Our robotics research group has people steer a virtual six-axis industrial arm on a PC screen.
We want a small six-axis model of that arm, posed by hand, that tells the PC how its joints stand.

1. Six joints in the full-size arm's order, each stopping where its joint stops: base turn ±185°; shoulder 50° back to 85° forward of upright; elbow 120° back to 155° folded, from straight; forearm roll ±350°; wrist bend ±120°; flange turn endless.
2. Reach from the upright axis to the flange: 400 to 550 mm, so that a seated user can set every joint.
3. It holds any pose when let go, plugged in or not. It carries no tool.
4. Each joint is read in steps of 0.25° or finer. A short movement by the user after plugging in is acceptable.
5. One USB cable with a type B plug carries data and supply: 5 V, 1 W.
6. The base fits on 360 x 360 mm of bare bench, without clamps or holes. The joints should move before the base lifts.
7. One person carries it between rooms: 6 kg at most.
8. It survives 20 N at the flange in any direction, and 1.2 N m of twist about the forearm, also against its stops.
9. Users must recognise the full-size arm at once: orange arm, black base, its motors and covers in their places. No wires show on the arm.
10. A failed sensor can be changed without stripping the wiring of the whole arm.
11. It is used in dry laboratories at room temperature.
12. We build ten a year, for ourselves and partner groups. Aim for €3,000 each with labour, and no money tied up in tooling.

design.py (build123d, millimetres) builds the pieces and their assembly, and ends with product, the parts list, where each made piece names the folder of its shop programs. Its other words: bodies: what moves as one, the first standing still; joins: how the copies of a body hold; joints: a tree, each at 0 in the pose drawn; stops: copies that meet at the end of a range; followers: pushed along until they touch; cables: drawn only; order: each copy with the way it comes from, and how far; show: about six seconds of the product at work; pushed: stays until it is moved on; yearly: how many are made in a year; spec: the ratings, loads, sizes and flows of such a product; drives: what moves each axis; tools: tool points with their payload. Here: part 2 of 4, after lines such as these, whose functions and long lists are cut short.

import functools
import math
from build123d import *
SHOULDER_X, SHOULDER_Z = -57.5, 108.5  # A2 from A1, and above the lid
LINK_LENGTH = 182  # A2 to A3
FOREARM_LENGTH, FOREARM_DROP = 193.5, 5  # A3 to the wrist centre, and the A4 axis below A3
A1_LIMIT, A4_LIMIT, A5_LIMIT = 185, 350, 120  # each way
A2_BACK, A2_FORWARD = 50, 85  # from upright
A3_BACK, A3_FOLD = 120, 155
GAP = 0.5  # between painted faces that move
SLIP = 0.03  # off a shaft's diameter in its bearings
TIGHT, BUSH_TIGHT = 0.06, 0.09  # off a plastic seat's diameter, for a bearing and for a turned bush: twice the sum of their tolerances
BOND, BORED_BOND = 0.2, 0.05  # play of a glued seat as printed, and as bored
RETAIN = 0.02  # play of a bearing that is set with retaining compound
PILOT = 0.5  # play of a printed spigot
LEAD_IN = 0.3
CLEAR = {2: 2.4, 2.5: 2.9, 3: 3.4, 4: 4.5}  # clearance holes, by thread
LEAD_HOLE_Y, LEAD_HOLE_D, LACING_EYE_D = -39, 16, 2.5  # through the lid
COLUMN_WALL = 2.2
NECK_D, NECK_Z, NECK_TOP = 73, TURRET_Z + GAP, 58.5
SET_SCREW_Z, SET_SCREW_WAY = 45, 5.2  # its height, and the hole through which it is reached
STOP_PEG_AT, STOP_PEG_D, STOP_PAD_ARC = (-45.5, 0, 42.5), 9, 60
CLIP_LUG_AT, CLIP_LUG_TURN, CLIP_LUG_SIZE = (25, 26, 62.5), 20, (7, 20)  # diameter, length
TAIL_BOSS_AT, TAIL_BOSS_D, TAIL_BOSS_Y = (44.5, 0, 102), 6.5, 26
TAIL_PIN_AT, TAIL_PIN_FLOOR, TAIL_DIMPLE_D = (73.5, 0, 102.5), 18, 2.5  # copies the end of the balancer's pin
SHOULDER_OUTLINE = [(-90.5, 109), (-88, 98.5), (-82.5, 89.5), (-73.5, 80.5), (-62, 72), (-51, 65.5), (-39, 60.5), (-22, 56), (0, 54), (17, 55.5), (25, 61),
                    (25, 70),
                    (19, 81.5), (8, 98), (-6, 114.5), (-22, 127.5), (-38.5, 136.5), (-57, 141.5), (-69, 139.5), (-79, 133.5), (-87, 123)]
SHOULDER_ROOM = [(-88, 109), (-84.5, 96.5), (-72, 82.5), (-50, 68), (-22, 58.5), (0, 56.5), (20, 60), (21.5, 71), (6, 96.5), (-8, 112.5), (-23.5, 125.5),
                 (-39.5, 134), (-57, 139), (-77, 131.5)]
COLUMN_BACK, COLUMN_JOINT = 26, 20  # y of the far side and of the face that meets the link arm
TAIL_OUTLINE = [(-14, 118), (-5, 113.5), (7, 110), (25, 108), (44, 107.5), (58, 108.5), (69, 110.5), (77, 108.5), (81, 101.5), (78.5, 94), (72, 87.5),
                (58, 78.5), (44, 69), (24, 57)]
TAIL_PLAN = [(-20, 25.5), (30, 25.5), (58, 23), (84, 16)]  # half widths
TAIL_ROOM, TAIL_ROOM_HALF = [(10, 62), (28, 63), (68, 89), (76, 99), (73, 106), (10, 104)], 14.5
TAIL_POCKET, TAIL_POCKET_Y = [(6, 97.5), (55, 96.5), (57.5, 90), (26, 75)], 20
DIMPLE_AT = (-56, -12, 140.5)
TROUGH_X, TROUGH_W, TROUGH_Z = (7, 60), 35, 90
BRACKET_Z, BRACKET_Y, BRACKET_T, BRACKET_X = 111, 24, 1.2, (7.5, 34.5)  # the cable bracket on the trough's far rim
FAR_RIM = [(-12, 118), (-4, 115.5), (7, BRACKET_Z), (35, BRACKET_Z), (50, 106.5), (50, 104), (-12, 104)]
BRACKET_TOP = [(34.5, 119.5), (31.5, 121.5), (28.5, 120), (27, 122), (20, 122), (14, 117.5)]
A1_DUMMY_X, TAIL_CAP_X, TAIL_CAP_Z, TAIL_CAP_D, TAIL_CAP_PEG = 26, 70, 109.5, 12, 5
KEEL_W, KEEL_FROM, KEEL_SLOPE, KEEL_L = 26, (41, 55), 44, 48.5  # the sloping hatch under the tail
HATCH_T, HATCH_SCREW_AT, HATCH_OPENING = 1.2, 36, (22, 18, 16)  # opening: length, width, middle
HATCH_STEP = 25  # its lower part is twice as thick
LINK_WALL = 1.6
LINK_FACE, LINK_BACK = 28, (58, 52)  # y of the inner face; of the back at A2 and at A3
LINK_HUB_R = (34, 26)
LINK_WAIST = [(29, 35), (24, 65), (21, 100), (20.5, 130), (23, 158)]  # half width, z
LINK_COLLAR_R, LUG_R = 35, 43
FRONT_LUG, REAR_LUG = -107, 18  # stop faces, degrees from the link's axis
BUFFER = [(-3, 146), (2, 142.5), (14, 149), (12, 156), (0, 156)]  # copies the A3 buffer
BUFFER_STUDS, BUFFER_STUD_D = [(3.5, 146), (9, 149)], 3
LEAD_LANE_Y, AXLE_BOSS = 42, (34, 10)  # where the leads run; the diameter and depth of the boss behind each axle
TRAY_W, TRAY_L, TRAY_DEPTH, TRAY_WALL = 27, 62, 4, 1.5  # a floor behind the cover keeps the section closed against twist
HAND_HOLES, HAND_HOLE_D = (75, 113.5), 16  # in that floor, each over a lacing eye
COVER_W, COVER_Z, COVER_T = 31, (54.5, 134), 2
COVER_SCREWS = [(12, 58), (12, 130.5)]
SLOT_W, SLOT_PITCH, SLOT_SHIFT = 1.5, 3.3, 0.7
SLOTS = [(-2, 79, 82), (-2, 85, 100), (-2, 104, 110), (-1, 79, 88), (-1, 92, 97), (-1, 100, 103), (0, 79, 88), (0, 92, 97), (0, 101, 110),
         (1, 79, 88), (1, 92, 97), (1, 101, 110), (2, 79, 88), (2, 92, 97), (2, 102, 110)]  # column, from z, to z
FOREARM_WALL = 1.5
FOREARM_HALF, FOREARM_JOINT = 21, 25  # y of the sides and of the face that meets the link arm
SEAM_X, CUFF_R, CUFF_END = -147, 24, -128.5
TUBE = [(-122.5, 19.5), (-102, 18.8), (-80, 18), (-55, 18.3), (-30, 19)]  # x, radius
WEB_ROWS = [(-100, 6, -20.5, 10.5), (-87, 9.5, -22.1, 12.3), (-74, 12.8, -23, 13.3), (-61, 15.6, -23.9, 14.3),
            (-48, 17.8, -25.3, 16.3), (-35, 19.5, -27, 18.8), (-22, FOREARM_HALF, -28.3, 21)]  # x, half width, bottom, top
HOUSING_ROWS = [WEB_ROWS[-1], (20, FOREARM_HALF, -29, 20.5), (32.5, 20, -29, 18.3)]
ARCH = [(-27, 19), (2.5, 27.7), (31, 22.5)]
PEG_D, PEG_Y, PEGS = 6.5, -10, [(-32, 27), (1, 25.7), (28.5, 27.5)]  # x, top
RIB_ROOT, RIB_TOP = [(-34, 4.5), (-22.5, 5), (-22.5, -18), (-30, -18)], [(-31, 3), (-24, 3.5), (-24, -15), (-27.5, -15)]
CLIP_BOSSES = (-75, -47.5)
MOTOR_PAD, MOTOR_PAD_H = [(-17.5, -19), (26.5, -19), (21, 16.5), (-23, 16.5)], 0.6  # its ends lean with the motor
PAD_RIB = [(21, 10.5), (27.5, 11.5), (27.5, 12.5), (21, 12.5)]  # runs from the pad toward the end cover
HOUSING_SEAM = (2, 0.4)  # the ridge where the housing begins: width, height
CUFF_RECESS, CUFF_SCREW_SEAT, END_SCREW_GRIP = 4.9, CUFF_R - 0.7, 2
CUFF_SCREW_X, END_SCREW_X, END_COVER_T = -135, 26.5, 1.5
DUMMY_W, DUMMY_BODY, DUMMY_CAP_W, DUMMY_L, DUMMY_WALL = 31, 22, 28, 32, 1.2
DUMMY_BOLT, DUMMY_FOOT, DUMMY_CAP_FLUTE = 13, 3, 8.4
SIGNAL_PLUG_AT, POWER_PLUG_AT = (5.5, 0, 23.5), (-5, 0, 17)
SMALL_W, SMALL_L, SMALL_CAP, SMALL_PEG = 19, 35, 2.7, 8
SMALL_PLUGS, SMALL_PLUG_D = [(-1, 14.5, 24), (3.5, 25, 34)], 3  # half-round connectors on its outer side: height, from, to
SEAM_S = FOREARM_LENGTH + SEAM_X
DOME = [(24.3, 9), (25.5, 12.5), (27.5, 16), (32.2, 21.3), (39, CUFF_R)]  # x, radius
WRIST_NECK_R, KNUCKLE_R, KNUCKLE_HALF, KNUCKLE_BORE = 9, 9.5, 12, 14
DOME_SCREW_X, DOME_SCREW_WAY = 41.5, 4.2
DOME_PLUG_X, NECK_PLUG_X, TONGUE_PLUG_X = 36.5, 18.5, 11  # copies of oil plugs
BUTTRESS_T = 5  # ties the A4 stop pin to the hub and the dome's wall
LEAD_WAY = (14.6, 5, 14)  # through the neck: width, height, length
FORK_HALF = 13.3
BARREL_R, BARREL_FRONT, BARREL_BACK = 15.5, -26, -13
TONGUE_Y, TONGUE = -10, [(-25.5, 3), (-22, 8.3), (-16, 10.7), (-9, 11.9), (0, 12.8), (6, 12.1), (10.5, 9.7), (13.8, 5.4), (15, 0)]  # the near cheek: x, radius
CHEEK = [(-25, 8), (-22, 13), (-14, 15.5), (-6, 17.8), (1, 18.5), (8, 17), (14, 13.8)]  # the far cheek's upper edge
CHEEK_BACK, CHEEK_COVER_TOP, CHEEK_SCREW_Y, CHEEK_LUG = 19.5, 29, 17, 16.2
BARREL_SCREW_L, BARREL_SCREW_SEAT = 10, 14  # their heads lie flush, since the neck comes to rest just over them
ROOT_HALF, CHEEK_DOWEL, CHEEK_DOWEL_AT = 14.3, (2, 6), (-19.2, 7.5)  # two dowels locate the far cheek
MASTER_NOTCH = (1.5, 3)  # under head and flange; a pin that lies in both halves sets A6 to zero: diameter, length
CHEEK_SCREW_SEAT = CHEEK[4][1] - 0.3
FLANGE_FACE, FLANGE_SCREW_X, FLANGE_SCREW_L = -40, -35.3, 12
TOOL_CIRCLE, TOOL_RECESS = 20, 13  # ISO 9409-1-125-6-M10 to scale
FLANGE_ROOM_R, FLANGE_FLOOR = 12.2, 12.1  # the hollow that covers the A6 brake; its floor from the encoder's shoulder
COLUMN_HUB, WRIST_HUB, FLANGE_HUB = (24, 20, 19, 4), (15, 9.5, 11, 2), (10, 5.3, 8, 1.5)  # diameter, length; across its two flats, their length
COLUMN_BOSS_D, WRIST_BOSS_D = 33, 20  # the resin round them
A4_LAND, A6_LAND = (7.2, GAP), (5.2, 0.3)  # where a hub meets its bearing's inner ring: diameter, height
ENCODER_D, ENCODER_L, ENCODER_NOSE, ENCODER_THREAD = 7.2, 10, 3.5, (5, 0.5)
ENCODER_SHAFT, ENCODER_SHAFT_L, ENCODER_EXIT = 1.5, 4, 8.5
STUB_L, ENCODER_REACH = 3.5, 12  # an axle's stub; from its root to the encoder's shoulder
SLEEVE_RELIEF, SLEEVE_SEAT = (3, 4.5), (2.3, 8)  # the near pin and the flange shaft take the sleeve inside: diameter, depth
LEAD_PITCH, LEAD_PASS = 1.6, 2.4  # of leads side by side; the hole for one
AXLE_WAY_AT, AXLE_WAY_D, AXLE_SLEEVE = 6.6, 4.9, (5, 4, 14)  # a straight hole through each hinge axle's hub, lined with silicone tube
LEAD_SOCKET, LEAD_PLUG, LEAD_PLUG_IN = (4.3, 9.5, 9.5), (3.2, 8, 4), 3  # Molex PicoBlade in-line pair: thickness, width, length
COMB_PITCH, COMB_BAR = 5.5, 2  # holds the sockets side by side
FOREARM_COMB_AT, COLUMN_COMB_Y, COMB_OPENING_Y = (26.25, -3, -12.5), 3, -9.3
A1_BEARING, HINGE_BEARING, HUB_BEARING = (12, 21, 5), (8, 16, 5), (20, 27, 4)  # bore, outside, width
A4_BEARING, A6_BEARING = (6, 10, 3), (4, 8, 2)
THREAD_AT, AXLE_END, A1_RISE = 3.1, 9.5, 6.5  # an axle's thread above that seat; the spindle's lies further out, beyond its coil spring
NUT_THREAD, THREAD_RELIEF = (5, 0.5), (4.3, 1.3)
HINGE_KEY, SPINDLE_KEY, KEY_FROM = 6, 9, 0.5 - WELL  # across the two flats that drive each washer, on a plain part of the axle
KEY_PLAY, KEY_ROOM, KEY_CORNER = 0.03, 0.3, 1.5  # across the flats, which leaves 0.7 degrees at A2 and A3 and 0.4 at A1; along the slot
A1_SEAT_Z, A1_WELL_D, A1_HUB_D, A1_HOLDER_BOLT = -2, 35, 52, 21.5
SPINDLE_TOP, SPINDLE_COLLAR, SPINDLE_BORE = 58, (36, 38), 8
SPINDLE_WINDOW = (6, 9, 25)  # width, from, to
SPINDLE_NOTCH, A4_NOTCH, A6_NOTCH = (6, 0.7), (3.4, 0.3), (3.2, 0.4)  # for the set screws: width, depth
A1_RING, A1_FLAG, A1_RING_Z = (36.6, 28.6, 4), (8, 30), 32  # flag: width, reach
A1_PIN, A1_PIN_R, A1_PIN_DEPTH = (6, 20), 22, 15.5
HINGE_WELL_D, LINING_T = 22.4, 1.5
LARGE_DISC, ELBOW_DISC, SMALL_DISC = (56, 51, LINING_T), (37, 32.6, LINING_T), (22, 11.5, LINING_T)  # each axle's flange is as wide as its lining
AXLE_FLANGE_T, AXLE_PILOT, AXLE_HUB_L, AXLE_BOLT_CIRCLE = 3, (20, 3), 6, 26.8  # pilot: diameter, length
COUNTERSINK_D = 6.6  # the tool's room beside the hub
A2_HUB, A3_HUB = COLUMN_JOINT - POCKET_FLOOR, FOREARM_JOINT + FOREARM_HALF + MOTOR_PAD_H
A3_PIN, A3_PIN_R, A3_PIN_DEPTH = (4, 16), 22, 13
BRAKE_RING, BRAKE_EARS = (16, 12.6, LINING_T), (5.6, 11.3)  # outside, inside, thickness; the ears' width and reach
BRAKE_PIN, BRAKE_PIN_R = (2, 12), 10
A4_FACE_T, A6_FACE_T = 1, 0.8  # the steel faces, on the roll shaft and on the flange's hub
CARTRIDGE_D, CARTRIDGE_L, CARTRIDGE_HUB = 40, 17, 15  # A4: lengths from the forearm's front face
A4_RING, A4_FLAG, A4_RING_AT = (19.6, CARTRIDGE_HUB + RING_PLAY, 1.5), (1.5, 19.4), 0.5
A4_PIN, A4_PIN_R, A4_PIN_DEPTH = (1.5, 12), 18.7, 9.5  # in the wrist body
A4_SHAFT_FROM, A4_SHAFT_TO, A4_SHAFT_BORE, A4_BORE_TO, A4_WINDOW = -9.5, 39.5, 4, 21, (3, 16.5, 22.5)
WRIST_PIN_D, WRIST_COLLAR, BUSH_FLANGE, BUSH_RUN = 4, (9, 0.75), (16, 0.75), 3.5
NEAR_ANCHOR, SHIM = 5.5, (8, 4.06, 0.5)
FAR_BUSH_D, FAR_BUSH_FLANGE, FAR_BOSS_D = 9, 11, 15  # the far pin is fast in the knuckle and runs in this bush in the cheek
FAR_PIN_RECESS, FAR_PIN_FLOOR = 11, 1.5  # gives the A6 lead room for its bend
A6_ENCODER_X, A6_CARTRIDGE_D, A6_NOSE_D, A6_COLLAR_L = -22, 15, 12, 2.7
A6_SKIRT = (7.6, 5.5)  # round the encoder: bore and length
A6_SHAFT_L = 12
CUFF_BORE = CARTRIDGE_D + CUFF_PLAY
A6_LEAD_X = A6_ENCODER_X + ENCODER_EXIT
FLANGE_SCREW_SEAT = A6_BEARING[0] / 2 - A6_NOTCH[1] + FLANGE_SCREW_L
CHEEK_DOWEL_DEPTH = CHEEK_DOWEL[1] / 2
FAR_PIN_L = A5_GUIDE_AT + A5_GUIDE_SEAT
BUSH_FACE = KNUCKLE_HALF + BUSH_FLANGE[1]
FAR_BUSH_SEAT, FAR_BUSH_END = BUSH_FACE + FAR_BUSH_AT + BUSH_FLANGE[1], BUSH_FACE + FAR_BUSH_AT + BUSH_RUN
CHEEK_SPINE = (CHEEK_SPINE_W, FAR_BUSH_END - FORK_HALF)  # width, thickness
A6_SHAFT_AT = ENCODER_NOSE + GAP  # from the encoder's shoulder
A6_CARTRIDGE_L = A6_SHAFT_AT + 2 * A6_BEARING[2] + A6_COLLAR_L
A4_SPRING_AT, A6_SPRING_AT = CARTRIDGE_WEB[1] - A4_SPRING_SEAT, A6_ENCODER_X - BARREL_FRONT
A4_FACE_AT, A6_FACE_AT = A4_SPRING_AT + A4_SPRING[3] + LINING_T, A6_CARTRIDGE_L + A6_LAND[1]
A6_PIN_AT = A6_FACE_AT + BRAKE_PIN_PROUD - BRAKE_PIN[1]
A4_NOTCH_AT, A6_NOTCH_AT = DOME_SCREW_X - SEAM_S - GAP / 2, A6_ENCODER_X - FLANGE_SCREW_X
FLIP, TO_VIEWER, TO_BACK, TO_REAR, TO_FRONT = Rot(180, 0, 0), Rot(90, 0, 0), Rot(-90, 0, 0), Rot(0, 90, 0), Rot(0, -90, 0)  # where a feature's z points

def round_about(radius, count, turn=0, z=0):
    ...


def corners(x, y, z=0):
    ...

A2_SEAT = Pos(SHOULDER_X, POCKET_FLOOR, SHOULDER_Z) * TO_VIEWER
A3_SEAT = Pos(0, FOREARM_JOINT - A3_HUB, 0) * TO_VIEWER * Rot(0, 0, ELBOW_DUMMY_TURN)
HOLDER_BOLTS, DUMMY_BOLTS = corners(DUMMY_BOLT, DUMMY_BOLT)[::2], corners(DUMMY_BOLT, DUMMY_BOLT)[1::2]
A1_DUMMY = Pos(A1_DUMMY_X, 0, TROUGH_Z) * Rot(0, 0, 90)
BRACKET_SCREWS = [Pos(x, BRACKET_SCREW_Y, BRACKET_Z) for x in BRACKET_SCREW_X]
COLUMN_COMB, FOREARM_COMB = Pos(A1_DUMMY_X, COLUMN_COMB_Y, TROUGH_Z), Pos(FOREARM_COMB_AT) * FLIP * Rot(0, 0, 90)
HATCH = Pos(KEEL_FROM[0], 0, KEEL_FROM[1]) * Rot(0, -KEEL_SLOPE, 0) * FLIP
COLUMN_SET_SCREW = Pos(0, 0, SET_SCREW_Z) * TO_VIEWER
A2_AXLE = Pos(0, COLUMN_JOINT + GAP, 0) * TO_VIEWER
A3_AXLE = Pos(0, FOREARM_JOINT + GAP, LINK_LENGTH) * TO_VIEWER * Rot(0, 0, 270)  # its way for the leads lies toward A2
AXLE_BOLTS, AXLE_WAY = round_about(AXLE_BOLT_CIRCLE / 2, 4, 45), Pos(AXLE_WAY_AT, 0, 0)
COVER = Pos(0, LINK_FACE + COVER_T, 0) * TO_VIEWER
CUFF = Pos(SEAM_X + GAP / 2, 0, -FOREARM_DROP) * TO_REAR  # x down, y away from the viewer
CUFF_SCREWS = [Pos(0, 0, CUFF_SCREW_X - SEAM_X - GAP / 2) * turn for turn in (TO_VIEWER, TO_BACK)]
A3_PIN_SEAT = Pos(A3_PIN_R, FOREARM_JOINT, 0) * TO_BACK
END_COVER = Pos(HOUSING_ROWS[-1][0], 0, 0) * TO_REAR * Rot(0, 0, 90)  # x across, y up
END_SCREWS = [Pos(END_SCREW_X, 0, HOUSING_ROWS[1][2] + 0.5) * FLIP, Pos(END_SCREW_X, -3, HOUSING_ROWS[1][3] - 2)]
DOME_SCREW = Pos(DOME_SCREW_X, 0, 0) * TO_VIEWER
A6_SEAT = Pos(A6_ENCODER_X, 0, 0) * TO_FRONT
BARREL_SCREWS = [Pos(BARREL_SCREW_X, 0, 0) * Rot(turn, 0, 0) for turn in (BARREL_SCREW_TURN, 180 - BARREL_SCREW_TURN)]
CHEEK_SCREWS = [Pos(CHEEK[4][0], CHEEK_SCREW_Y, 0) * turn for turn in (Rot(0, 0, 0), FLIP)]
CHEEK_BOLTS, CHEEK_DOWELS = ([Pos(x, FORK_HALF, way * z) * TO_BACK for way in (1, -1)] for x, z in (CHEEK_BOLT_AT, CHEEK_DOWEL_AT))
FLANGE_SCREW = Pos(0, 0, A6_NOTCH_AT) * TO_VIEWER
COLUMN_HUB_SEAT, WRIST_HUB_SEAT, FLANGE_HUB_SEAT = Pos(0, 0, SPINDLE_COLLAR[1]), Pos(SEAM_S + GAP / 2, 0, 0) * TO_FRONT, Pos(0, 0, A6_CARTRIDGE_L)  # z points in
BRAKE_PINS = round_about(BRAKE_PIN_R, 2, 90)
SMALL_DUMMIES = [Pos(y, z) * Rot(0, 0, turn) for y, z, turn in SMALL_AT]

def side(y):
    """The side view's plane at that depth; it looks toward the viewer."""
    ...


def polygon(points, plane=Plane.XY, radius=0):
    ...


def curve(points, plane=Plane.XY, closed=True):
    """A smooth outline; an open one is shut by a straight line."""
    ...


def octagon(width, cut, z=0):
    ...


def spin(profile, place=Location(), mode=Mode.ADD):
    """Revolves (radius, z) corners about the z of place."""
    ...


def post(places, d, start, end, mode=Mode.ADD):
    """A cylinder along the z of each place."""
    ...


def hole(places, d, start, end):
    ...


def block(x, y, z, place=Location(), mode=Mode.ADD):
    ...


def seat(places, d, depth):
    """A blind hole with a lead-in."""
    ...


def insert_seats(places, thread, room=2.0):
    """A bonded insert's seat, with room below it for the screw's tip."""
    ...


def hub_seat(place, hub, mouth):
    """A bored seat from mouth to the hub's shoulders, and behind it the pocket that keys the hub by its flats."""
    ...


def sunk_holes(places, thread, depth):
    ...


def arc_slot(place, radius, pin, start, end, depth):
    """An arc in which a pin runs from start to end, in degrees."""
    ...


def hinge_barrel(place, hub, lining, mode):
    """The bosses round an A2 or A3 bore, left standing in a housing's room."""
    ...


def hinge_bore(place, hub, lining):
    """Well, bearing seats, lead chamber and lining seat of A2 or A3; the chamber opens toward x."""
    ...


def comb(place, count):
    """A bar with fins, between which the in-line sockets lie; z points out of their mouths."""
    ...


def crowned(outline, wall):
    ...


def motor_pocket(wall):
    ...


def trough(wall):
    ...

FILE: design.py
@functools.cache
def column_skin():
    r = NECK_D / 2
    with BuildPart() as tail:
        extrude(curve(TAIL_OUTLINE, side(0), closed=False), 30, both=True)
        with BuildSketch():
            with BuildLine():
                Spline(*TAIL_PLAN)
                Spline(*((x, -y) for x, y in TAIL_PLAN))
                for x, y in (TAIL_PLAN[0], TAIL_PLAN[-1]):
                    Line((x, y), (x, -y))
            make_face()
        extrude(amount=150, mode=Mode.INTERSECT)
        fillet(tail.edges().filter_by(lambda e: e.length > 100), 3.5)
        for way in (1, -1):
            extrude(polygon(TAIL_POCKET, side(way * TAIL_POCKET_Y), 2.5), 10, dir=(0, way, 0), mode=Mode.SUBTRACT)
    with BuildPart() as skin:
        add(crowned(SHOULDER_OUTLINE, 0))
        add(motor_pocket(0), mode=Mode.SUBTRACT)
        fillet(skin.faces().filter_by(GeomType.SPHERE)[0].inner_wires()[0].edges(), 1.5)
        add(tail.part)
        with BuildSketch(Plane.XZ):
            with BuildLine():
                Polyline((r - 8, NECK_TOP + 18), (0, NECK_TOP + 18), (0, NECK_Z), (r - 0.5, NECK_Z), (r + 0.5, NECK_Z + 1), (r + 0.5, NECK_Z + 5),
                         (r, NECK_Z + 5.5), (r, NECK_TOP))
                ThreePointArc((r, NECK_TOP), (r - 2.7, NECK_TOP + 9.5), (r - 8, NECK_TOP + 18))
            make_face()
        revolve(axis=Axis.Z)
        extrude(polygon([(0, 0), (KEEL_L, 0), (KEEL_L, 4), (0, 14)], Plane(HATCH * FLIP * Plane.XZ.location)), KEEL_W / 2, both=True)
        extrude(polygon(FAR_RIM, side(BRACKET_Y)), BRACKET_Y - TROUGH_W / 2, dir=(0, -1, 0))
        add(trough(0), mode=Mode.SUBTRACT)
        hole([Pos(DIMPLE_AT)], 4, 0, 3)
        # the stop peg of the full-size arm, on its pad
        with BuildSketch(Plane(Rot(0, 0, 180 - STOP_PAD_ARC / 2) * Plane.XZ.location)):
            with Locations((r, NECK_Z + 5)):
                RectangleRounded(4, 8, 1)
        revolve(axis=Axis.Z, revolution_arc=STOP_PAD_ARC)
        block((0, -STOP_PEG_AT[0] - r), (-4, 4), (-3, 3), Pos(STOP_PEG_AT))
        post([Pos(STOP_PEG_AT) * TO_VIEWER], STOP_PEG_D, -5, 5)
        (x, y, z), (lug_d, lug_l) = CLIP_LUG_AT, CLIP_LUG_SIZE
        for way in (1, -1):  # cable-clip lug, ring boss and pin's end on each side
            with Locations(Pos(x, way * y, z) * Rot(0, 0, -way * CLIP_LUG_TURN) * TO_REAR):
                lug = Cylinder(lug_d / 2, lug_l, mode=Mode.PRIVATE)
            add(lug.fillet(2, lug.edges().filter_by(GeomType.CIRCLE)))
            boss, pin = (Pos(at) * Rot(-90 * way, 0, 0) for at in (TAIL_BOSS_AT, TAIL_PIN_AT))
            post([boss], TAIL_BOSS_D, TAIL_POCKET_Y, TAIL_BOSS_Y)
            hole([boss], TAIL_DIMPLE_D, TAIL_BOSS_Y - 1, TAIL_BOSS_Y)
            hole([pin], TAIL_DIMPLE_D, TAIL_PIN_FLOOR, TAIL_BOSS_Y)
    return skin.part


def make_column():
    wall, r = COLUMN_WALL, NECK_D / 2
    a2 = Pos(SHOULDER_X, COLUMN_JOINT, SHOULDER_Z) * TO_BACK * Rot(0, 0, -90)  # x up, y to the rear
    back, forward = REAR_LUG + A2_BACK, 360 + FRONT_LUG - A2_FORWARD
    with BuildPart() as room:
        add(crowned(SHOULDER_ROOM, wall))
        block((-100, -10), (COLUMN_JOINT - wall, 30), (0, 150), mode=Mode.SUBTRACT)
        spin([(0, NECK_Z + 3), (r - 3, NECK_Z + 3), (r - 3, NECK_TOP), (r - 9, NECK_TOP + 14), (0, NECK_TOP + 14)])
        extrude(polygon(TAIL_ROOM, side(0)), TAIL_ROOM_HALF, both=True)
        add(motor_pocket(wall), mode=Mode.SUBTRACT)
        add(trough(wall), mode=Mode.SUBTRACT)
        hinge_barrel(A2_SEAT, A2_HUB, LARGE_DISC, Mode.SUBTRACT)
        post([Location()], COLUMN_BOSS_D, NECK_Z, SPINDLE_TOP, Mode.SUBTRACT)
        for turn in (0, 60, 120):
            block((-r, r), (-1.2, 1.2), (NECK_Z, SET_SCREW_Z + 6), Rot(0, 0, turn), Mode.SUBTRACT)
        post([COLUMN_SET_SCREW], 11, 0, r, Mode.SUBTRACT)
        post([Pos(A1_PIN_R, 0, NECK_Z)], 2 * A1_PIN[0], 0, A1_PIN_DEPTH + 2, Mode.SUBTRACT)
        post([A1_DUMMY * p for p in DUMMY_BOLTS], 7, -6.5, 0, Mode.SUBTRACT)
        post([HATCH * Pos(HATCH_SCREW_AT, 0, 0)], 7, -6.5, 0, Mode.SUBTRACT)
    with BuildPart() as column:
        add(column_skin())
        # room for the link arm's collar; the two radial faces that remain are the stops of A2
        post([a2], 2 * (LINK_COLLAR_R + GAP), 0, 10, Mode.SUBTRACT)
        sweep_of_lugs = [(70 * math.cos(math.radians(a)), 70 * math.sin(math.radians(a))) for a in (forward, 220, 290, 360, back)]
        extrude(polygon([(0, 0), *sweep_of_lugs], Plane(a2)), 10, dir=(0, 1, 0), mode=Mode.SUBTRACT)
        add(room.part, mode=Mode.SUBTRACT)
        hinge_bore(A2_SEAT, A2_HUB, LARGE_DISC)
        # A1: the hub's seat, keeper for the floating ring, stop pin and set screw
        spin([(14.5, NECK_Z), (14.5, A1_RING_Z + A1_RING[2] + GAP), (17, A1_RING_Z + A1_RING[2] + GAP), (17, NECK_Z)])
        hub_seat(COLUMN_HUB_SEAT, COLUMN_HUB, NECK_Z - SPINDLE_COLLAR[1])
        seat([Pos(A1_PIN_R, 0, NECK_Z) * FLIP], A1_PIN[0] + BOND, A1_PIN_DEPTH)
        hole([COLUMN_SET_SCREW], SET_SCREW_WAY, 0, r + 2)
        insert_seats([A1_DUMMY * p for p in DUMMY_BOLTS] + BRACKET_SCREWS, 2)
        # the leads' connectors stand in an opening under the A1 dummy
        half = (5 * COMB_PITCH - 1) / 2
        block((-half, half), (COMB_OPENING_Y - COLUMN_COMB_Y, 0), (-2 * wall, 0), COLUMN_COMB, Mode.SUBTRACT)
        comb(COLUMN_COMB, 5)
        length, width, middle = HATCH_OPENING
        block((middle - length / 2, middle + length / 2), (-width / 2, width / 2), (-14, 0), HATCH, Mode.SUBTRACT)
        insert_seats([HATCH * Pos(HATCH_SCREW_AT, 0, 0)], 2)
        hole([Pos(TAIL_CAP_X, 0, TAIL_CAP_Z)], TAIL_CAP_D + 0.4, 0, 5)
        hole([Pos(TAIL_CAP_X, 0, TAIL_CAP_Z)], TAIL_CAP_PEG + BOND, -6, 0)
    return column.part


def make_hatch():
    length, width, middle = HATCH_OPENING
    with BuildPart() as hatch:
        for end, thickness in ((KEEL_L - 0.5, HATCH_T), (HATCH_STEP, 2 * HATCH_T)):
            extrude(polygon([(0.5, 1 - KEEL_W / 2), (end, 1 - KEEL_W / 2), (end, KEEL_W / 2 - 1), (0.5, KEEL_W / 2 - 1)], radius=2), thickness, dir=(0, 0, 1))
        with BuildSketch():  # locating lip
            with Locations((middle, 0)):
                RectangleRounded(length - PILOT, width - PILOT, 1)
                Rectangle(length - 3, width - 3, mode=Mode.SUBTRACT)
        extrude(amount=-2)
        hole([Pos(HATCH_SCREW_AT, 0, 0)], CLEAR[2], 0, HATCH_T)
    return hatch.part


def make_cable_bracket():
    """Copies the guide of the full-size arm's cables."""
    (front, rear), top = BRACKET_X, BRACKET_Z + BRACKET_T
    with BuildPart() as bracket:
        extrude(polygon([(front, top), (rear, top), *BRACKET_TOP], side(BRACKET_Y)), BRACKET_T, dir=(0, -1, 0))
        block(BRACKET_X, (TROUGH_W / 2, BRACKET_Y), (BRACKET_Z, top))
        hole(BRACKET_SCREWS, CLEAR[2], 0, BRACKET_T)
    return bracket.part


def make_tail_cap():
    r, peg = TAIL_CAP_D / 2, TAIL_CAP_PEG / 2
    with BuildPart() as cap:
        spin([(0, -3), (peg - LEAD_IN, -3), (peg, LEAD_IN - 3), (peg, 0), (r, 0), (r, 1.2), (r - 2, 2.3), (0, 2.6)])
    return cap.part


# ================================================================ link arm
def link_body(wall):
    low, high = (r - wall for r in LINK_HUB_R)
    start = (low * math.cos(math.radians(9)), low * math.sin(math.radians(9)))
    end = (high * math.cos(math.radians(7)), LINK_LENGTH - high * math.sin(math.radians(7)))
    with BuildPart() as body:
        with BuildSketch(side(LINK_FACE + wall * 1.15)):
            with BuildLine():
                for way in (1, -1):
                    ways = [(-way * math.sin(math.radians(9)), math.cos(math.radians(9))), (way * math.sin(math.radians(7)), math.cos(math.radians(7)))]
                    Spline(*((way * x, z) for x, z in (start, *((x - wall, z) for x, z in LINK_WAIST), end)), tangents=ways)
                ThreePointArc(start, (0, -low), (-start[0], start[1]))
                ThreePointArc(end, (0, LINK_LENGTH + high), (-end[0], end[1]))
            make_face()
        extrude(amount=-40)
        with BuildSketch(Plane.YZ):
            with BuildLine():
                arc = ThreePointArc((LINK_BACK[0] - 3 - wall, -40), (LINK_BACK[0] - wall, 50), (LINK_BACK[1] - 3 - wall, LINK_LENGTH + 35))
                Polyline(arc @ 1, (0, LINK_LENGTH + 35), (0, -40), arc @ 0)
            make_face()
        extrude(amount=50, both=True, mode=Mode.INTERSECT)
        fillet(body.faces().sort_by(Axis.Y)[-1].edges(), 9 - wall)
        fillet(body.faces().sort_by(Axis.Y)[0].edges(), 4.5 - wall)
    return body.part


def make_link_arm():
    def polar(radius, angle):
        return radius * math.sin(math.radians(angle)), radius * math.cos(math.radians(angle))

    def tray(wall):
        with BuildSketch(Plane(COVER)) as outline:
            with Locations((0, sum(COVER_Z) / 2)):
                RectangleRounded(TRAY_W + 2 * wall, TRAY_L + 2 * wall, 6 + wall)
        extrude(outline.sketch, -TRAY_DEPTH - wall, mode=Mode.SUBTRACT)

    half, screws = COVER_W / 2, [COVER * Pos(at) for at in COVER_SCREWS]
    eyes = [Pos(0, LEAD_LANE_Y + 5, z) * TO_REAR for z in HAND_HOLES]
    with BuildPart() as room:
        add(link_body(LINK_WALL))
        post([A3_AXLE], 2 * LINK_HUB_R[1], -AXLE_FLANGE_T - 3, 0, Mode.SUBTRACT)
        post([A2_AXLE, A3_AXLE], AXLE_BOSS[0], -AXLE_BOSS[1], 0, Mode.SUBTRACT)
        block((-LINK_HUB_R[0], LINK_HUB_R[0]), (COVER_Z[0] - 1.5, COVER_Z[1] + 1.5), (-1.5, 3), COVER, Mode.SUBTRACT)
        tray(TRAY_WALL)
        post(screws, 7, -6, 0, Mode.SUBTRACT)
        for eye in eyes:
            block((-4, 4), (-2.8, 20), (-1, 1), eye, Mode.SUBTRACT)
    with BuildPart() as link:
        add(link_body(0))
        with BuildSketch(side(COLUMN_JOINT + GAP)):  # the collar with its two stop lugs
            Circle(LINK_COLLAR_R)
            for face, way, tip in ((FRONT_LUG, 1, LUG_R), (REAR_LUG, -1, LUG_R - 2.5)):
                add(polygon([polar(30, face), polar(tip, face), polar(tip - 0.5, face + 9 * way), polar(LINK_COLLAR_R + 2.5, face + 22 * way),
                             polar(LINK_COLLAR_R - 1, face + 44 * way)], radius=1.5))
        extrude(amount=COLUMN_JOINT + GAP - LINK_FACE - 3)
        post([A3_AXLE], 2 * LINK_HUB_R[1] - 1, -6, 0)
        extrude(polygon(BUFFER, side(LINK_FACE + 1), 1.5), 3, dir=(0, -1, 0))
        post([Pos(x, LINK_FACE, z) * TO_VIEWER for x, z in BUFFER_STUDS], BUFFER_STUD_D, 0, 2.8)
        add(room.part, mode=Mode.SUBTRACT)
        for axle, lining in ((A2_AXLE, LARGE_DISC), (A3_AXLE, ELBOW_DISC)):
            seat([axle], lining[0] + 0.4, AXLE_FLANGE_T)
            seat([axle * Pos(0, 0, -AXLE_FLANGE_T)], AXLE_PILOT[0], AXLE_BOSS[1])
            insert_seats([axle * Pos(0, 0, -AXLE_FLANGE_T) * p for p in AXLE_BOLTS], 2.5)
        arc_slot(A3_AXLE, A3_PIN_R, A3_PIN[0], -A3_BACK, A3_FOLD, 3)
        block((-half - 0.3, half + 0.3), (COVER_Z[0] - 0.3, COVER_Z[1] + 0.3), (0, COVER_T + 1), COVER, Mode.SUBTRACT)
        tray(0)
        hole([COVER * Pos(0, z) for z in HAND_HOLES], HAND_HOLE_D, -TRAY_DEPTH - TRAY_WALL, 0)
        insert_seats(screws, 2)
        hole(eyes, LACING_EYE_D, -1, 1)
    return link.part


def make_link_cover():
    with BuildPart() as cover:
        with BuildSketch():
            with Locations((0, sum(COVER_Z) / 2)):
                RectangleRounded(COVER_W, COVER_Z[1] - COVER_Z[0], 0.8)
            for column, start, end in SLOTS:
                with Locations((column * SLOT_PITCH + SLOT_SHIFT, (start + end) / 2)):
                    Rectangle(SLOT_W, end - start, mode=Mode.SUBTRACT)
        extrude(amount=COVER_T)
        sunk_holes([Pos(*at, COVER_T) for at in COVER_SCREWS], 2, COVER_T)
    return cover.part


# ================================================================ forearm
def forearm_section(row, wall=0.0, radius=4):
    x, half, bottom, top = row
    with BuildSketch(Plane.YZ.offset(x)) as section:
        with Locations((0, (bottom + top) / 2)):
            RectangleRounded(2 * (half - wall), top - bottom - 2 * wall, radius - wall)
    return section.sketch


def forearm_body(wall):
    with BuildPart() as body:
        loft([forearm_section(row, wall) for row in WEB_ROWS])
        loft([forearm_section(row, wall) for row in HOUSING_ROWS], ruled=True)
        with BuildSketch(Plane.XZ.shift_origin((0, 0, -FOREARM_DROP))):
            with BuildLine():
                tube = Spline(*((x, r - wall) for x, r in TUBE))
                cuff = [(SEAM_X + 1, CUFF_R - 7), (CUFF_END, CUFF_R - 7)] if wall else [(SEAM_X + GAP / 2, CUFF_R - 0.3), (SEAM_X + 0.6, CUFF_R),
                        (CUFF_END, CUFF_R), (CUFF_END + 2.5, CUFF_R - 1)]
                Polyline(tube @ 1, (TUBE[-1][0], 0), (cuff[0][0], 0), *cuff, tube @ 0)
            make_face()
        revolve(axis=Axis((0, 0, -FOREARM_DROP), (1, 0, 0)))
    return body.part


def make_forearm():
    with BuildPart() as arch:
        with BuildSketch(side(1)):
            with BuildLine():
                ThreePointArc(*ARCH)
                Polyline(ARCH[2], (ARCH[2][0], 12), (ARCH[0][0], 12), ARCH[0])
            make_face()
        extrude(amount=1.5 - FOREARM_HALF)
        fillet(arch.edges().filter_by(GeomType.CIRCLE), 3)
    with BuildPart() as room:
        add(forearm_body(FOREARM_WALL))
        hinge_barrel(A3_SEAT, A3_HUB, ELBOW_DISC, Mode.SUBTRACT)
        block((-2 * FOREARM_HALF, 2 * FOREARM_HALF), (LEAD_SOCKET[1] / 2, LEAD_SOCKET[1] / 2 + COMB_BAR), (-LEAD_SOCKET[2], 0), FOREARM_COMB, Mode.SUBTRACT)
        post([A3_PIN_SEAT], A3_PIN[0] + 5, -A3_PIN_DEPTH - 2, 0, Mode.SUBTRACT)
        post(END_SCREWS, 7, -END_SCREW_GRIP, 1, Mode.SUBTRACT)
    with BuildPart() as forearm:
        add(forearm_body(0))
        add(arch.part)
        extrude(polygon(MOTOR_PAD, side(-FOREARM_HALF - MOTOR_PAD_H), 2), 3 * MOTOR_PAD_H, dir=(0, 1, 0))
        extrude(polygon(PAD_RIB, side(-FOREARM_HALF - HOUSING_SEAM[1])), 3 * MOTOR_PAD_H, dir=(0, 1, 0))
        extrude(forearm_section(HOUSING_ROWS[0], -HOUSING_SEAM[1]), HOUSING_SEAM[0], dir=(-1, 0, 0))
        spin([(0, 0), (26, 0), (27, -1), (27, -5), (22, -10), (0, -10)], Pos(0, FOREARM_JOINT, 0) * TO_BACK)
        for x, top in PEGS:
            spin([(0, 16), (PEG_D / 2, 16), (PEG_D / 2, top - 0.5), (PEG_D / 2 - 0.5, top), (0, top)], Pos(x, PEG_Y, 0))
        loft([polygon(RIB_ROOT, side(2 - FOREARM_HALF), 2), polygon(RIB_TOP, side(-2.5 - FOREARM_HALF), 1.2)])  # side rib
        for x in CLIP_BOSSES:  # bosses for the cable clips of the full-size arm
            spin([(0, 16), (2.5, 16), (2.5, 18.4), (1.7, 19.2), (0, 19.2)], Pos(x, 0, -FOREARM_DROP) * TO_VIEWER)
        add(room.part, mode=Mode.SUBTRACT)
        seat([CUFF * FLIP], CUFF_BORE, CARTRIDGE_L)
        hole([CUFF * p for p in CUFF_SCREWS], CUFF_RECESS, CUFF_SCREW_SEAT, CUFF_R + 1)
        sunk_holes([CUFF * p * Pos(0, 0, CUFF_SCREW_SEAT) for p in CUFF_SCREWS], 2, 5)
        hinge_bore(A3_SEAT, A3_HUB, ELBOW_DISC)
        comb(FOREARM_COMB, 4)  # behind the end cover
        seat([A3_PIN_SEAT], A3_PIN[0] + BOND, A3_PIN_DEPTH)
        hole(END_SCREWS, CLEAR[2], -END_SCREW_GRIP, 0)
        hole(END_SCREWS, 4.4, 0, 2)
    return forearm.part


def make_end_cover():
    _, half, bottom, top = HOUSING_ROWS[-1]
    lugs = [END_COVER.inverse() * screw * Pos(0, 0, -END_SCREW_GRIP) for screw in END_SCREWS]
    with BuildPart() as cover:
        with BuildSketch():
            with Locations((0, (bottom + top) / 2)):
                RectangleRounded(2 * half, top - bottom, 4)
        extrude(amount=END_COVER_T)
        chamfer(cover.edges().group_by(Axis.Z)[-1], 0.5)
        with BuildSketch():  # locating lip and lugs
            with Locations((0, (bottom + top) / 2)):
                RectangleRounded(2 * (half - FOREARM_WALL) - PILOT, top - bottom - 2 * FOREARM_WALL - PILOT, 2.5)
                RectangleRounded(2 * (half - FOREARM_WALL) - 3, top - bottom - 2 * FOREARM_WALL - 3, 1, mode=Mode.SUBTRACT)
        extrude(amount=-2)
        for lug in lugs:
            block((-3.5, HOUSING_ROWS[-1][0] - END_SCREW_X), (-3.5, 3.5), (-5, 0), lug)
        insert_seats(lugs, 2)
        for place in SMALL_DUMMIES:
            block(*[(-SMALL_PEG / 2 - BOND, SMALL_PEG / 2 + BOND)] * 2, (0, END_COVER_T), place, Mode.SUBTRACT)
    return cover.part


# ================================================================ dummy motors
def make_large_dummy():
    half = DUMMY_W / 2
    with BuildPart() as dummy:
        extrude(octagon(DUMMY_W, 1.2), DUMMY_BODY, dir=(0, 0, 1))
        for place in corners(DUMMY_BOLT + 1.5, DUMMY_BOLT + 1.5):  # flutes over the bolts
            hole([place], 9.4, DUMMY_FOOT, DUMMY_BODY)
        chamfer(dummy.edges().group_by(Axis.Z)[-1].filter_by(GeomType.LINE), 1)
        loft([octagon(DUMMY_CAP_W, 6.5, DUMMY_BODY), octagon(DUMMY_CAP_W, 6.5, DUMMY_L - 2), octagon(DUMMY_CAP_W - 3.5, 5.7, DUMMY_L)], ruled=True)
        hole(corners(DUMMY_BOLT, DUMMY_BOLT), DUMMY_CAP_FLUTE, DUMMY_BODY, DUMMY_L)  # the flutes run on through the cap
        spin([(0, 0), (2.2, 0), (1.8, 0.5), (0, 0.5)], Pos(0, 0, DUMMY_L))
        spin([(0, 12), (2.4, 12), (2.4, 16), (2.9, 16), (2.9, 23), (2.4, 23.5), (0, 23.5)], Pos(SIGNAL_PLUG_AT) * TO_VIEWER)
        spin([(0, 12), (4.2, 12), (4.2, 18.5), (3.4, 19.5), (0, 19.5)], Pos(POWER_PLUG_AT) * TO_VIEWER)
        block((-6, 6), (half - 1, half + 0.6), (DUMMY_BODY - 12, DUMMY_BODY - 3))
        loft([octagon(DUMMY_W - 2.4, 7.9), octagon(DUMMY_W - 2.4, 7.9, DUMMY_BODY - 3), octagon(DUMMY_CAP_W - 2.4, 7.2, DUMMY_BODY - 1),
              octagon(DUMMY_CAP_W - 2.4, 7.2, DUMMY_L - 3), octagon(DUMMY_CAP_W - 5, 5.4, DUMMY_L - DUMMY_WALL)], ruled=True, mode=Mode.SUBTRACT)
        hole(DUMMY_BOLTS, CLEAR[2], 0, DUMMY_FOOT)
        hole(HOLDER_BOLTS, 4.4, 0, DUMMY_FOOT)  # open corners, in which the heads of the holder's screws locate it
        for turn in (0, 180):
            block(*[(DUMMY_BOLT - 1.5, half)] * 2, (0, DUMMY_FOOT), Rot(0, 0, turn), Mode.SUBTRACT)
    return dummy.part

def make_small_dummy():
    half = SMALL_W / 2
    with BuildPart() as dummy:
        extrude(octagon(SMALL_W, 0.8), SMALL_L, dir=(0, 0, 1))
        hole(corners(half, half), 6, 2, SMALL_L)
        loft([octagon(13, 2.5, SMALL_L), octagon(12, 2.5, SMALL_L + SMALL_CAP)], ruled=True)
        for y, start, end in SMALL_PLUGS:
            post([Pos(0.3 - half, y, 0)], SMALL_PLUG_D, start, end)
        block(*[(-SMALL_PEG / 2, SMALL_PEG / 2)] * 2, (-END_COVER_T, 0))
        extrude(octagon(SMALL_W - 2.4, 3.6, 1.5), SMALL_L - 3, dir=(0, 0, 1), mode=Mode.SUBTRACT)
        hole([Location()], 5, -END_COVER_T, 2)
    return dummy.part


# ================================================================ wrist
def wrist_neck():
    """Round where it shows, waisted next to the knuckle so that the head can fold onto it."""
    with BuildPart() as neck:
        post([TO_REAR], 2 * WRIST_NECK_R, 0, DOME[0][0] + 1)
        for way in (1, -1):
            extrude(polygon([(-1, way * 6.5), (8, way * 6.5), (16.4, way * 9.5), (-1, way * 9.5)], side(0)), 10, both=True, mode=Mode.SUBTRACT)
    return neck.part


def make_wrist_body():
    rear, pin = SEAM_S - GAP / 2, Pos(0, 0, -A4_PIN_R)
    floor, boss = SEAM_S + GAP / 2 - WRIST_HUB[1] - BOND, WRIST_BOSS_D / 2
    with BuildPart() as room:
        spin([(boss, rear), (CUFF_R - 1.5, rear), (CUFF_R - 1.5, 39), (20, 33.2), (14.7, 28.3), (7, 28.3), (7, floor - 5), (boss, floor - 2)], TO_REAR)
        post([DOME_SCREW], 7.5, 0, CUFF_R, Mode.SUBTRACT)
        block((20, DOME_SCREW_X), (-CUFF_R, 0), (-1, 1), mode=Mode.SUBTRACT)
        block((20, rear), (-BUTTRESS_T / 2, BUTTRESS_T / 2), (-CUFF_R, 0), mode=Mode.SUBTRACT)
    with BuildPart() as body:
        with BuildSketch():
            with BuildLine():
                Spline(*DOME, tangents=[(0.25, 1), (1, 0)])
                Polyline(DOME[-1], (rear - 0.3, CUFF_R), (rear, CUFF_R - 0.3), (rear, 0), (DOME[0][0], 0), DOME[0])
            make_face()
        revolve(axis=Axis.X)
        add(wrist_neck())
        post([TO_BACK], 2 * KNUCKLE_R, -KNUCKLE_HALF, KNUCKLE_HALF)
        for x, top in ((NECK_PLUG_X, WRIST_NECK_R + 0.8), (DOME_PLUG_X, CUFF_R + 0.4)):
            spin([(0, top - 2.8), (2.2, top - 2.8), (2.2, top - 0.6), (1.5, top), (0, top)], Pos(x, 0, 0) * TO_VIEWER)
        add(room.part, mode=Mode.SUBTRACT)
        # a keeper for the floating ring, and the hub's seat
        spin([(8, rear), (boss, rear), (boss, rear + GAP + A4_RING_AT - 0.4), (8, rear + GAP + A4_RING_AT - 0.4)], TO_REAR)
        hub_seat(WRIST_HUB_SEAT, WRIST_HUB, GAP)
        width, height, length = LEAD_WAY
        with BuildSketch(Plane.YZ):
            SlotOverall(width, height)
        extrude(amount=length, mode=Mode.SUBTRACT)
        with BuildSketch(Plane.YZ.offset(length)):
            Ellipse(width / 2, height / 2)
        with BuildSketch(Plane.YZ.offset(floor)):
            Ellipse(2.3, 2.2)
        loft(mode=Mode.SUBTRACT)
        for turn in (TO_VIEWER, TO_BACK):
            seat([turn * Pos(0, 0, KNUCKLE_HALF)], KNUCKLE_BORE - BUSH_TIGHT, KNUCKLE_HALF)
        seat([Pos(rear, 0, 0) * pin * TO_REAR], A4_PIN[0] + BOND, A4_PIN_DEPTH)
        hole([DOME_SCREW], DOME_SCREW_WAY, 0, CUFF_R + 1)
    return body.part


def make_wrist_head():
    front = A6_SEAT * Pos(0, 0, A6_SPRING_AT)
    with BuildPart() as head:
        spin([(0, BARREL_FRONT), (BARREL_R - 0.4, BARREL_FRONT), (BARREL_R, BARREL_FRONT + 0.4), (BARREL_R, BARREL_BACK), (8, -8), (0, -8)], TO_REAR)
        with BuildSketch(Plane.XY.shift_origin((0, TONGUE_Y, 0))):  # the near cheek
            with BuildLine():
                Spline(*((x, -r) for x, r in TONGUE))
                Polyline(TONGUE[-1], (TONGUE[0][0], 0), (TONGUE[0][0], -TONGUE[0][1]))
            make_face()
        revolve(axis=Axis((0, TONGUE_Y, 0), (1, 0, 0)))
        spin([(0, 5), (2.2, 5), (2.2, 8.4), (1.7, 8.9), (0, 8.9)], Pos(TONGUE_PLUG_X, TONGUE_Y, 0) * TO_VIEWER)
        extrude(polygon([(-25, 9), (-22, ROOT_HALF), (BARREL_BACK, ROOT_HALF), (-9, 9), (-9, -9), (BARREL_BACK, -ROOT_HALF), (-22, -ROOT_HALF), (-25, -9)],
                        side(2), 2), FORK_HALF - 2, dir=(0, 1, 0))
        block((BARREL_FRONT + 0.8, 20), (FORK_HALF, 20), (-20, 20), mode=Mode.SUBTRACT)
        # the fork's gap; the neck comes to rest in its two shoulders
        hole([TO_BACK], 2 * (KNUCKLE_R + GAP), -FORK_HALF, FORK_HALF)
        x, z = 30 * math.cos(math.radians(A5_LIMIT)), 30 * math.sin(math.radians(A5_LIMIT))
        extrude(polygon([(0, 0), (x, z), (30, z), (30, -z), (x, -z)], side(0)), FORK_HALF, both=True, mode=Mode.SUBTRACT)
        for way in (1, -1):
            add(Rot(0, way * A5_LIMIT, 0) * wrist_neck(), mode=Mode.SUBTRACT)
        hole(BARREL_SCREWS, 4.4, BARREL_SCREW_SEAT, BARREL_R + 1)
        hole(BARREL_SCREWS, CLEAR[2], 0, BARREL_SCREW_SEAT)
        # cartridge seat, holes for the brake's pins, encoder room, lead way, inserts, dowel holes, pin seat and mastering notch
        seat([front], A6_CARTRIDGE_D + BORED_BOND, A6_SPRING_AT + A6_SKIRT[1])
        seat([front * p for p in BRAKE_PINS], BRAKE_PIN[0] + RETAIN, A6_SPRING_AT - A6_PIN_AT + 1)
        hole([A6_SEAT], ENCODER_D + 0.6, -ENCODER_L - 0.2, 0)
        block((A6_ENCODER_X, A6_ENCODER_X + ENCODER_L - 0.3), (0, A6_CARTRIDGE_D / 2 - 0.5), (-LEAD_PASS / 2, LEAD_PASS / 2), mode=Mode.SUBTRACT)
        hole([Pos(A6_LEAD_X, 0, 0) * TO_BACK], LEAD_PASS, 0, FORK_HALF)
        insert_seats(CHEEK_BOLTS, 2)
        seat(CHEEK_DOWELS, CHEEK_DOWEL[0] + RETAIN, CHEEK_DOWEL_DEPTH + 1)
        hole([TO_VIEWER], WRIST_COLLAR[0] + 0.4, FORK_HALF, BUSH_FACE + WRIST_COLLAR[1])
        seat([TO_BACK * Pos(0, 0, -BUSH_FACE - WRIST_COLLAR[1])], WRIST_PIN_D, NEAR_ANCHOR + 0.7)
        hole([Pos(BARREL_FRONT, 0, -BARREL_R) * TO_REAR], MASTER_NOTCH[0], 0, MASTER_NOTCH[1])
    return head.part


def cheek_outline(y, size=1.0):
    """The cover's oval, shrunk toward its middle."""
    upper = [*CHEEK[:-1], (13, 11.5)]
    points = [*upper, (15.5, 0), *((x, -z) for x, z in reversed(upper))]
    return curve([(-4 + size * (x + 4), size * z) for x, z in points], side(y))


def make_far_cheek():
    with BuildPart() as cheek:
        with BuildSketch(side(FORK_HALF)):
            with BuildLine():
                for way in (1, -1):
                    Spline(*((x, way * z) for x, z in CHEEK))
                    Line((CHEEK[-1][0], way * CHEEK[-1][1]), (12, way * 11.3))
                ThreePointArc((12, 11.3), (16, 0), (12, -11.3))
                Line(CHEEK[0], (CHEEK[0][0], -CHEEK[0][1]))
            make_face()
        extrude(amount=FORK_HALF - CHEEK_BACK)
        extrude(cheek_outline(FORK_HALF + 1, 0.89), 6, dir=(0, 1, 0), mode=Mode.SUBTRACT)
        post([TO_BACK], FAR_BOSS_D, FORK_HALF + 1, FAR_BUSH_END)
        block((CHEEK[1][0], 0), (FORK_HALF + 1, FORK_HALF + CHEEK_SPINE[1]), (-CHEEK_SPINE[0] / 2, CHEEK_SPINE[0] / 2))
        hole([TO_BACK], FAR_BUSH_FLANGE + PILOT, FORK_HALF, FAR_BUSH_SEAT)
        seat([TO_VIEWER * Pos(0, 0, -FAR_BUSH_SEAT)], FAR_BUSH_D - BUSH_TIGHT, FAR_BUSH_END - FAR_BUSH_SEAT)
        seat([p * FLIP for p in CHEEK_DOWELS], CHEEK_DOWEL[0] + RETAIN, CHEEK_SPINE[1])
        hole([Pos(A6_LEAD_X, 0, 0) * TO_BACK], LEAD_PASS, FORK_HALF, CHEEK_BACK)
        hole(CHEEK_BOLTS, CLEAR[2], 0, CHEEK_SPINE[1])
        hole(CHEEK_SCREWS, CLEAR[2], 14, 20)
        hole(CHEEK_SCREWS, 4.2, CHEEK_SCREW_SEAT, 20)
    return cheek.part


def make_cheek_cover():
    with BuildPart() as cover:
        loft([cheek_outline(CHEEK_BACK, 0.98), cheek_outline(CHEEK_BACK + 5.5, 0.94), cheek_outline(CHEEK_COVER_TOP, 0.83)])
        loft([cheek_outline(CHEEK_BACK, 0.89), cheek_outline(CHEEK_BACK + 4.5, 0.87), cheek_outline(CHEEK_COVER_TOP - 1.2, 0.79)], mode=Mode.SUBTRACT)
        for place in CHEEK_SCREWS:
            toward_cover = 1 if place.y_axis.direction.Y > 0 else -1
            block((-2.7, 2.7), (-2.5 * toward_cover, 5 * toward_cover), (11, CHEEK_LUG), place)
        insert_seats([p * Pos(0, 0, CHEEK_LUG) for p in CHEEK_SCREWS], 2, 1)
    return cover.part


def make_flange():
    """z runs forward from the A6 encoder's shoulder."""
    r, back, face, way = BARREL_R, A6_ENCODER_X - BARREL_FRONT + GAP, A6_ENCODER_X - FLANGE_FACE, CLEAR[2.5]
    with BuildPart() as flange:
        spin([(r - 2, back), (r - 0.3, back), (r, back + 0.3), (r, face - 7), (r - 0.4, face - 6.6), (r - 0.4, face - 3), (r - 0.9, face - 2.6),
              (r - 0.4, face - 2.2), (r - 0.4, face - 0.7), (r - 1.1, face), (TOOL_RECESS / 2, face), (TOOL_RECESS / 2, face - 0.6), (0, face - 0.6),
              (0, FLANGE_FLOOR), (FLANGE_ROOM_R, FLANGE_FLOOR), (FLANGE_ROOM_R, back + 4.3), (r - 2, back + 3)])
        hub_seat(FLANGE_HUB_SEAT, FLANGE_HUB, FLANGE_FLOOR - A6_CARTRIDGE_L)
        hole([Location()], A6_BEARING[0], FLANGE_FLOOR, face)
        hole(round_about(TOOL_CIRCLE / 2, 6, 0, face), 1.6, -2, 0)
        hole([FLANGE_SCREW], 5.3, FLANGE_SCREW_SEAT - GAP, r)
        hole([FLANGE_SCREW], way, 0, r)
        block((-way / 2, way / 2), (-FLANGE_ROOM_R, 0), (FLANGE_FLOOR, A6_NOTCH_AT), mode=Mode.SUBTRACT)
        hole([Pos(-r, 0, back)], MASTER_NOTCH[0], 0, MASTER_NOTCH[1])
    return flange.part


# ================================================================ axles, hubs, pins and bushes
# Each is a list of (radius, z) corners, with z toward its encoder, but away from it for the A6 shaft and the hubs; windows and notches look along +x.
def drill_point(d):
    return d / 2 / math.tan(math.radians(59))


def stub_end(radius, z):
    """An axle's end with the stub that carries the coupling sleeve."""
    r = ENCODER_SHAFT / 2
    return [(radius, z - 0.5), (radius - 0.5, z), (r, z), (r, z + STUB_L - 0.2), (r - 0.2, z + STUB_L)]


def spindle_z(height):
    return A1_SEAT_Z - height


def brake_end(seat_z):
    """The plain part that guides the springs, the nut's thread and the stub."""
    r, thread_r, shoulder = (HINGE_BEARING[0] - SLIP) / 2, NUT_THREAD[0] / 2, seat_z + THREAD_AT
    return [(r, shoulder - LEAD_IN), (r - LEAD_IN, shoulder), (thread_r, shoulder), *stub_end(thread_r, seat_z + AXLE_END)]


def spindle_profile():
    r, top, low, high = (A1_BEARING[0] - RETAIN) / 2, spindle_z(SPINDLE_TOP), *map(spindle_z, SPINDLE_COLLAR)
    end, step = brake_end(A1_RISE), A1_RISE - 1
    return [(r - 0.5, top), (r, top + 0.5), (r, high), (7.2, high), (7.2, low), (r, low), (r, step - 0.5), (r - 0.5, step), (end[0][0], step), *end]


def hinge_axle_profile(lining, hub):
    r, pilot, flange, back = (HUB_BEARING[0] - SLIP) / 2, (AXLE_PILOT[0] - 0.05) / 2, lining[0] / 2, -AXLE_FLANGE_T
    end, land = brake_end(hub + GAP), LINING_T - GAP  # the land keeps the hub's bearing in its seat
    return [(pilot - 0.5, back - AXLE_PILOT[1]), (pilot, back - AXLE_PILOT[1] + 0.5), (pilot, back), (flange - LEAD_IN, back), (flange, back + LEAD_IN),
            (flange, 0), (r + 0.5, 0), (r + 0.5, land), (r, land), (r, AXLE_HUB_L - LEAD_IN), (r - LEAD_IN, AXLE_HUB_L), (end[0][0], AXLE_HUB_L), *end]


def a4_shaft_profile():
    """A collar for the rear bearing's inner ring, then the face that the brake ring rubs on."""
    r, collar, face, back = (A4_BEARING[0] - SLIP) / 2, A4_LAND[0] / 2, BRAKE_RING[0] / 2, A4_FACE_AT + A4_FACE_T
    return [(r - LEAD_IN, A4_SHAFT_FROM), (r, A4_SHAFT_FROM + LEAD_IN), (r, A4_SPRING_AT), (collar, A4_SPRING_AT), (collar, A4_FACE_AT), (face, A4_FACE_AT),
            (face, back), (r, back), *stub_end(r, A4_SHAFT_TO)]


def a6_shaft_profile():
    r, start, end = (A6_BEARING[0] - SLIP) / 2, A6_SHAFT_AT + A6_BEARING[2], A6_SHAFT_AT + A6_SHAFT_L
    stop, collar = start + A6_COLLAR_L, A6_LAND[0] / 2
    return [(r - 0.2, A6_SHAFT_AT), (r, A6_SHAFT_AT + 0.2), (r, start), (collar, start), (collar, stop), (r, stop), (r, end - LEAD_IN), (r - LEAD_IN, end)]


def hub_end(hub):
    """The end that goes into the link; a hub's z runs that way."""
    r, length = hub[0] / 2, hub[1]
    return [(r, length - LEAD_IN), (r - LEAD_IN, length)]


def column_hub_profile():
    r = COLUMN_HUB[0] / 2
    return [(r - LEAD_IN, 0), (r, LEAD_IN), *hub_end(COLUMN_HUB)]


def wrist_hub_profile():
    land, height = A4_LAND[0] / 2, A4_LAND[1]
    return [(land, 0), (land, height), (WRIST_HUB[0] / 2, height), *hub_end(WRIST_HUB)]


def flange_hub_profile():
    """Its rear face is the one that A6's brake ring rubs on."""
    land, height, face = A6_LAND[0] / 2, A6_LAND[1], BRAKE_RING[0] / 2
    return [(land, 0), (land, height), (face, height), (face, height + A6_FACE_T), (FLANGE_HUB[0] / 2, height + A6_FACE_T), *hub_end(FLANGE_HUB)]


def journal(start, end):
    run = (WRIST_PIN_D - 0.06) / 2
    return [(run, start), (run, end - 0.2), (run - 0.2, end)]


def near_pin_profile():
    r, (collar, t) = (WRIST_PIN_D - RETAIN) / 2, WRIST_COLLAR
    return [(r - LEAD_IN, -NEAR_ANCHOR), (r, LEAD_IN - NEAR_ANCHOR), (r, 0), (collar / 2, 0), (collar / 2, t), *journal(t, t + BUSH_RUN)]


def far_pin_profile():
    """The outside, with z from its flange toward the cheek, and the recess in its spigot."""
    r, (flange, t), recess = (KNUCKLE_BORE - BUSH_TIGHT - BORED_BOND) / 2, BUSH_FLANGE, FAR_PIN_RECESS / 2
    outside = [(r - LEAD_IN, -BUSH_RUN), (r, LEAD_IN - BUSH_RUN), (r, -t), (flange / 2, -t), (flange / 2, 0), *journal(0, FAR_PIN_L)]
    return outside, [(recess + LEAD_IN, -BUSH_RUN), (recess, LEAD_IN - BUSH_RUN), (recess, -FAR_PIN_FLOOR)]


def bush_profile(d, flange, length):
    r, t = d / 2, BUSH_FLANGE[1]
    return [(flange / 2, 0), (flange / 2, t), (r, t), (r, length - LEAD_IN), (r - LEAD_IN, length)]


def solid_of(profile):
    spin([(0, profile[0][1]), *profile, (0, profile[-1][1])])


def drilled(d, start, end):
    """A blind bore that ends in the drill's point."""
    spin([(0, start), (d / 2, start), (d / 2, end), (0, end + math.copysign(drill_point(d), end - start))], mode=Mode.SUBTRACT)


def window(width, start, end):
    with BuildSketch(Plane.YZ) as slot:
        with Locations((0, (start + end) / 2)):
            SlotOverall(end - start, width, rotation=90)
    extrude(slot.sketch, 10, mode=Mode.SUBTRACT)


def notch(d, size, at):
    """Takes a set screw's tip, so that the hub can neither turn nor pull off."""
    block((d / 2 - size[1], d), (-d, d), (at - size[0] / 2, at + size[0] / 2), mode=Mode.SUBTRACT)


def groove(size, start):
    root, width = size
    spin([(root / 2, start), (root, start), (root, start + width), (root / 2, start + width)], mode=Mode.SUBTRACT)


def two_flats(across, start, end):
    for turn in (0, 180):
        block(((across - KEY_PLAY) / 2, across), (-across, across), (start, end), Rot(0, 0, turn), Mode.SUBTRACT)


def sleeve_socket(mouth, inward):
    """Grips the far end of the coupling sleeve and leaves the rest free to bend."""
    for d, depth in (SLEEVE_RELIEF, SLEEVE_SEAT):
        drilled(d, mouth, mouth + inward * depth)


def make_spindle():
    width, low, high = SPINDLE_WINDOW
    with BuildPart() as spindle:
        solid_of(spindle_profile())
        drilled(SPINDLE_BORE, spindle_z(SPINDLE_TOP), spindle_z(low))
        window(width, spindle_z(high), spindle_z(low))
        notch(A1_BEARING[0], SPINDLE_NOTCH, spindle_z(SET_SCREW_Z))
        two_flats(SPINDLE_KEY, KEY_FROM, A1_RISE)
        groove(THREAD_RELIEF, A1_RISE + THREAD_AT)
    return spindle.part


def hinge_axle(lining, hub):
    """The leads pass straight through its hub, inside the large bearing and beside the shaft."""
    seat_z = hub + GAP
    with BuildPart() as axle:
        solid_of(hinge_axle_profile(lining, hub))
        hole([AXLE_WAY], AXLE_WAY_D, -AXLE_FLANGE_T - AXLE_PILOT[1], AXLE_HUB_L)
        two_flats(HINGE_KEY, seat_z + KEY_FROM, seat_z + THREAD_AT)
        groove(THREAD_RELIEF, seat_z + THREAD_AT)
        sunk_holes(AXLE_BOLTS, 2.5, AXLE_FLANGE_T)
        hole(AXLE_BOLTS, COUNTERSINK_D, 0, LINING_T)
    return axle.part


def make_shoulder_axle():
    return hinge_axle(LARGE_DISC, A2_HUB)


def make_elbow_axle():
    return hinge_axle(ELBOW_DISC, A3_HUB)
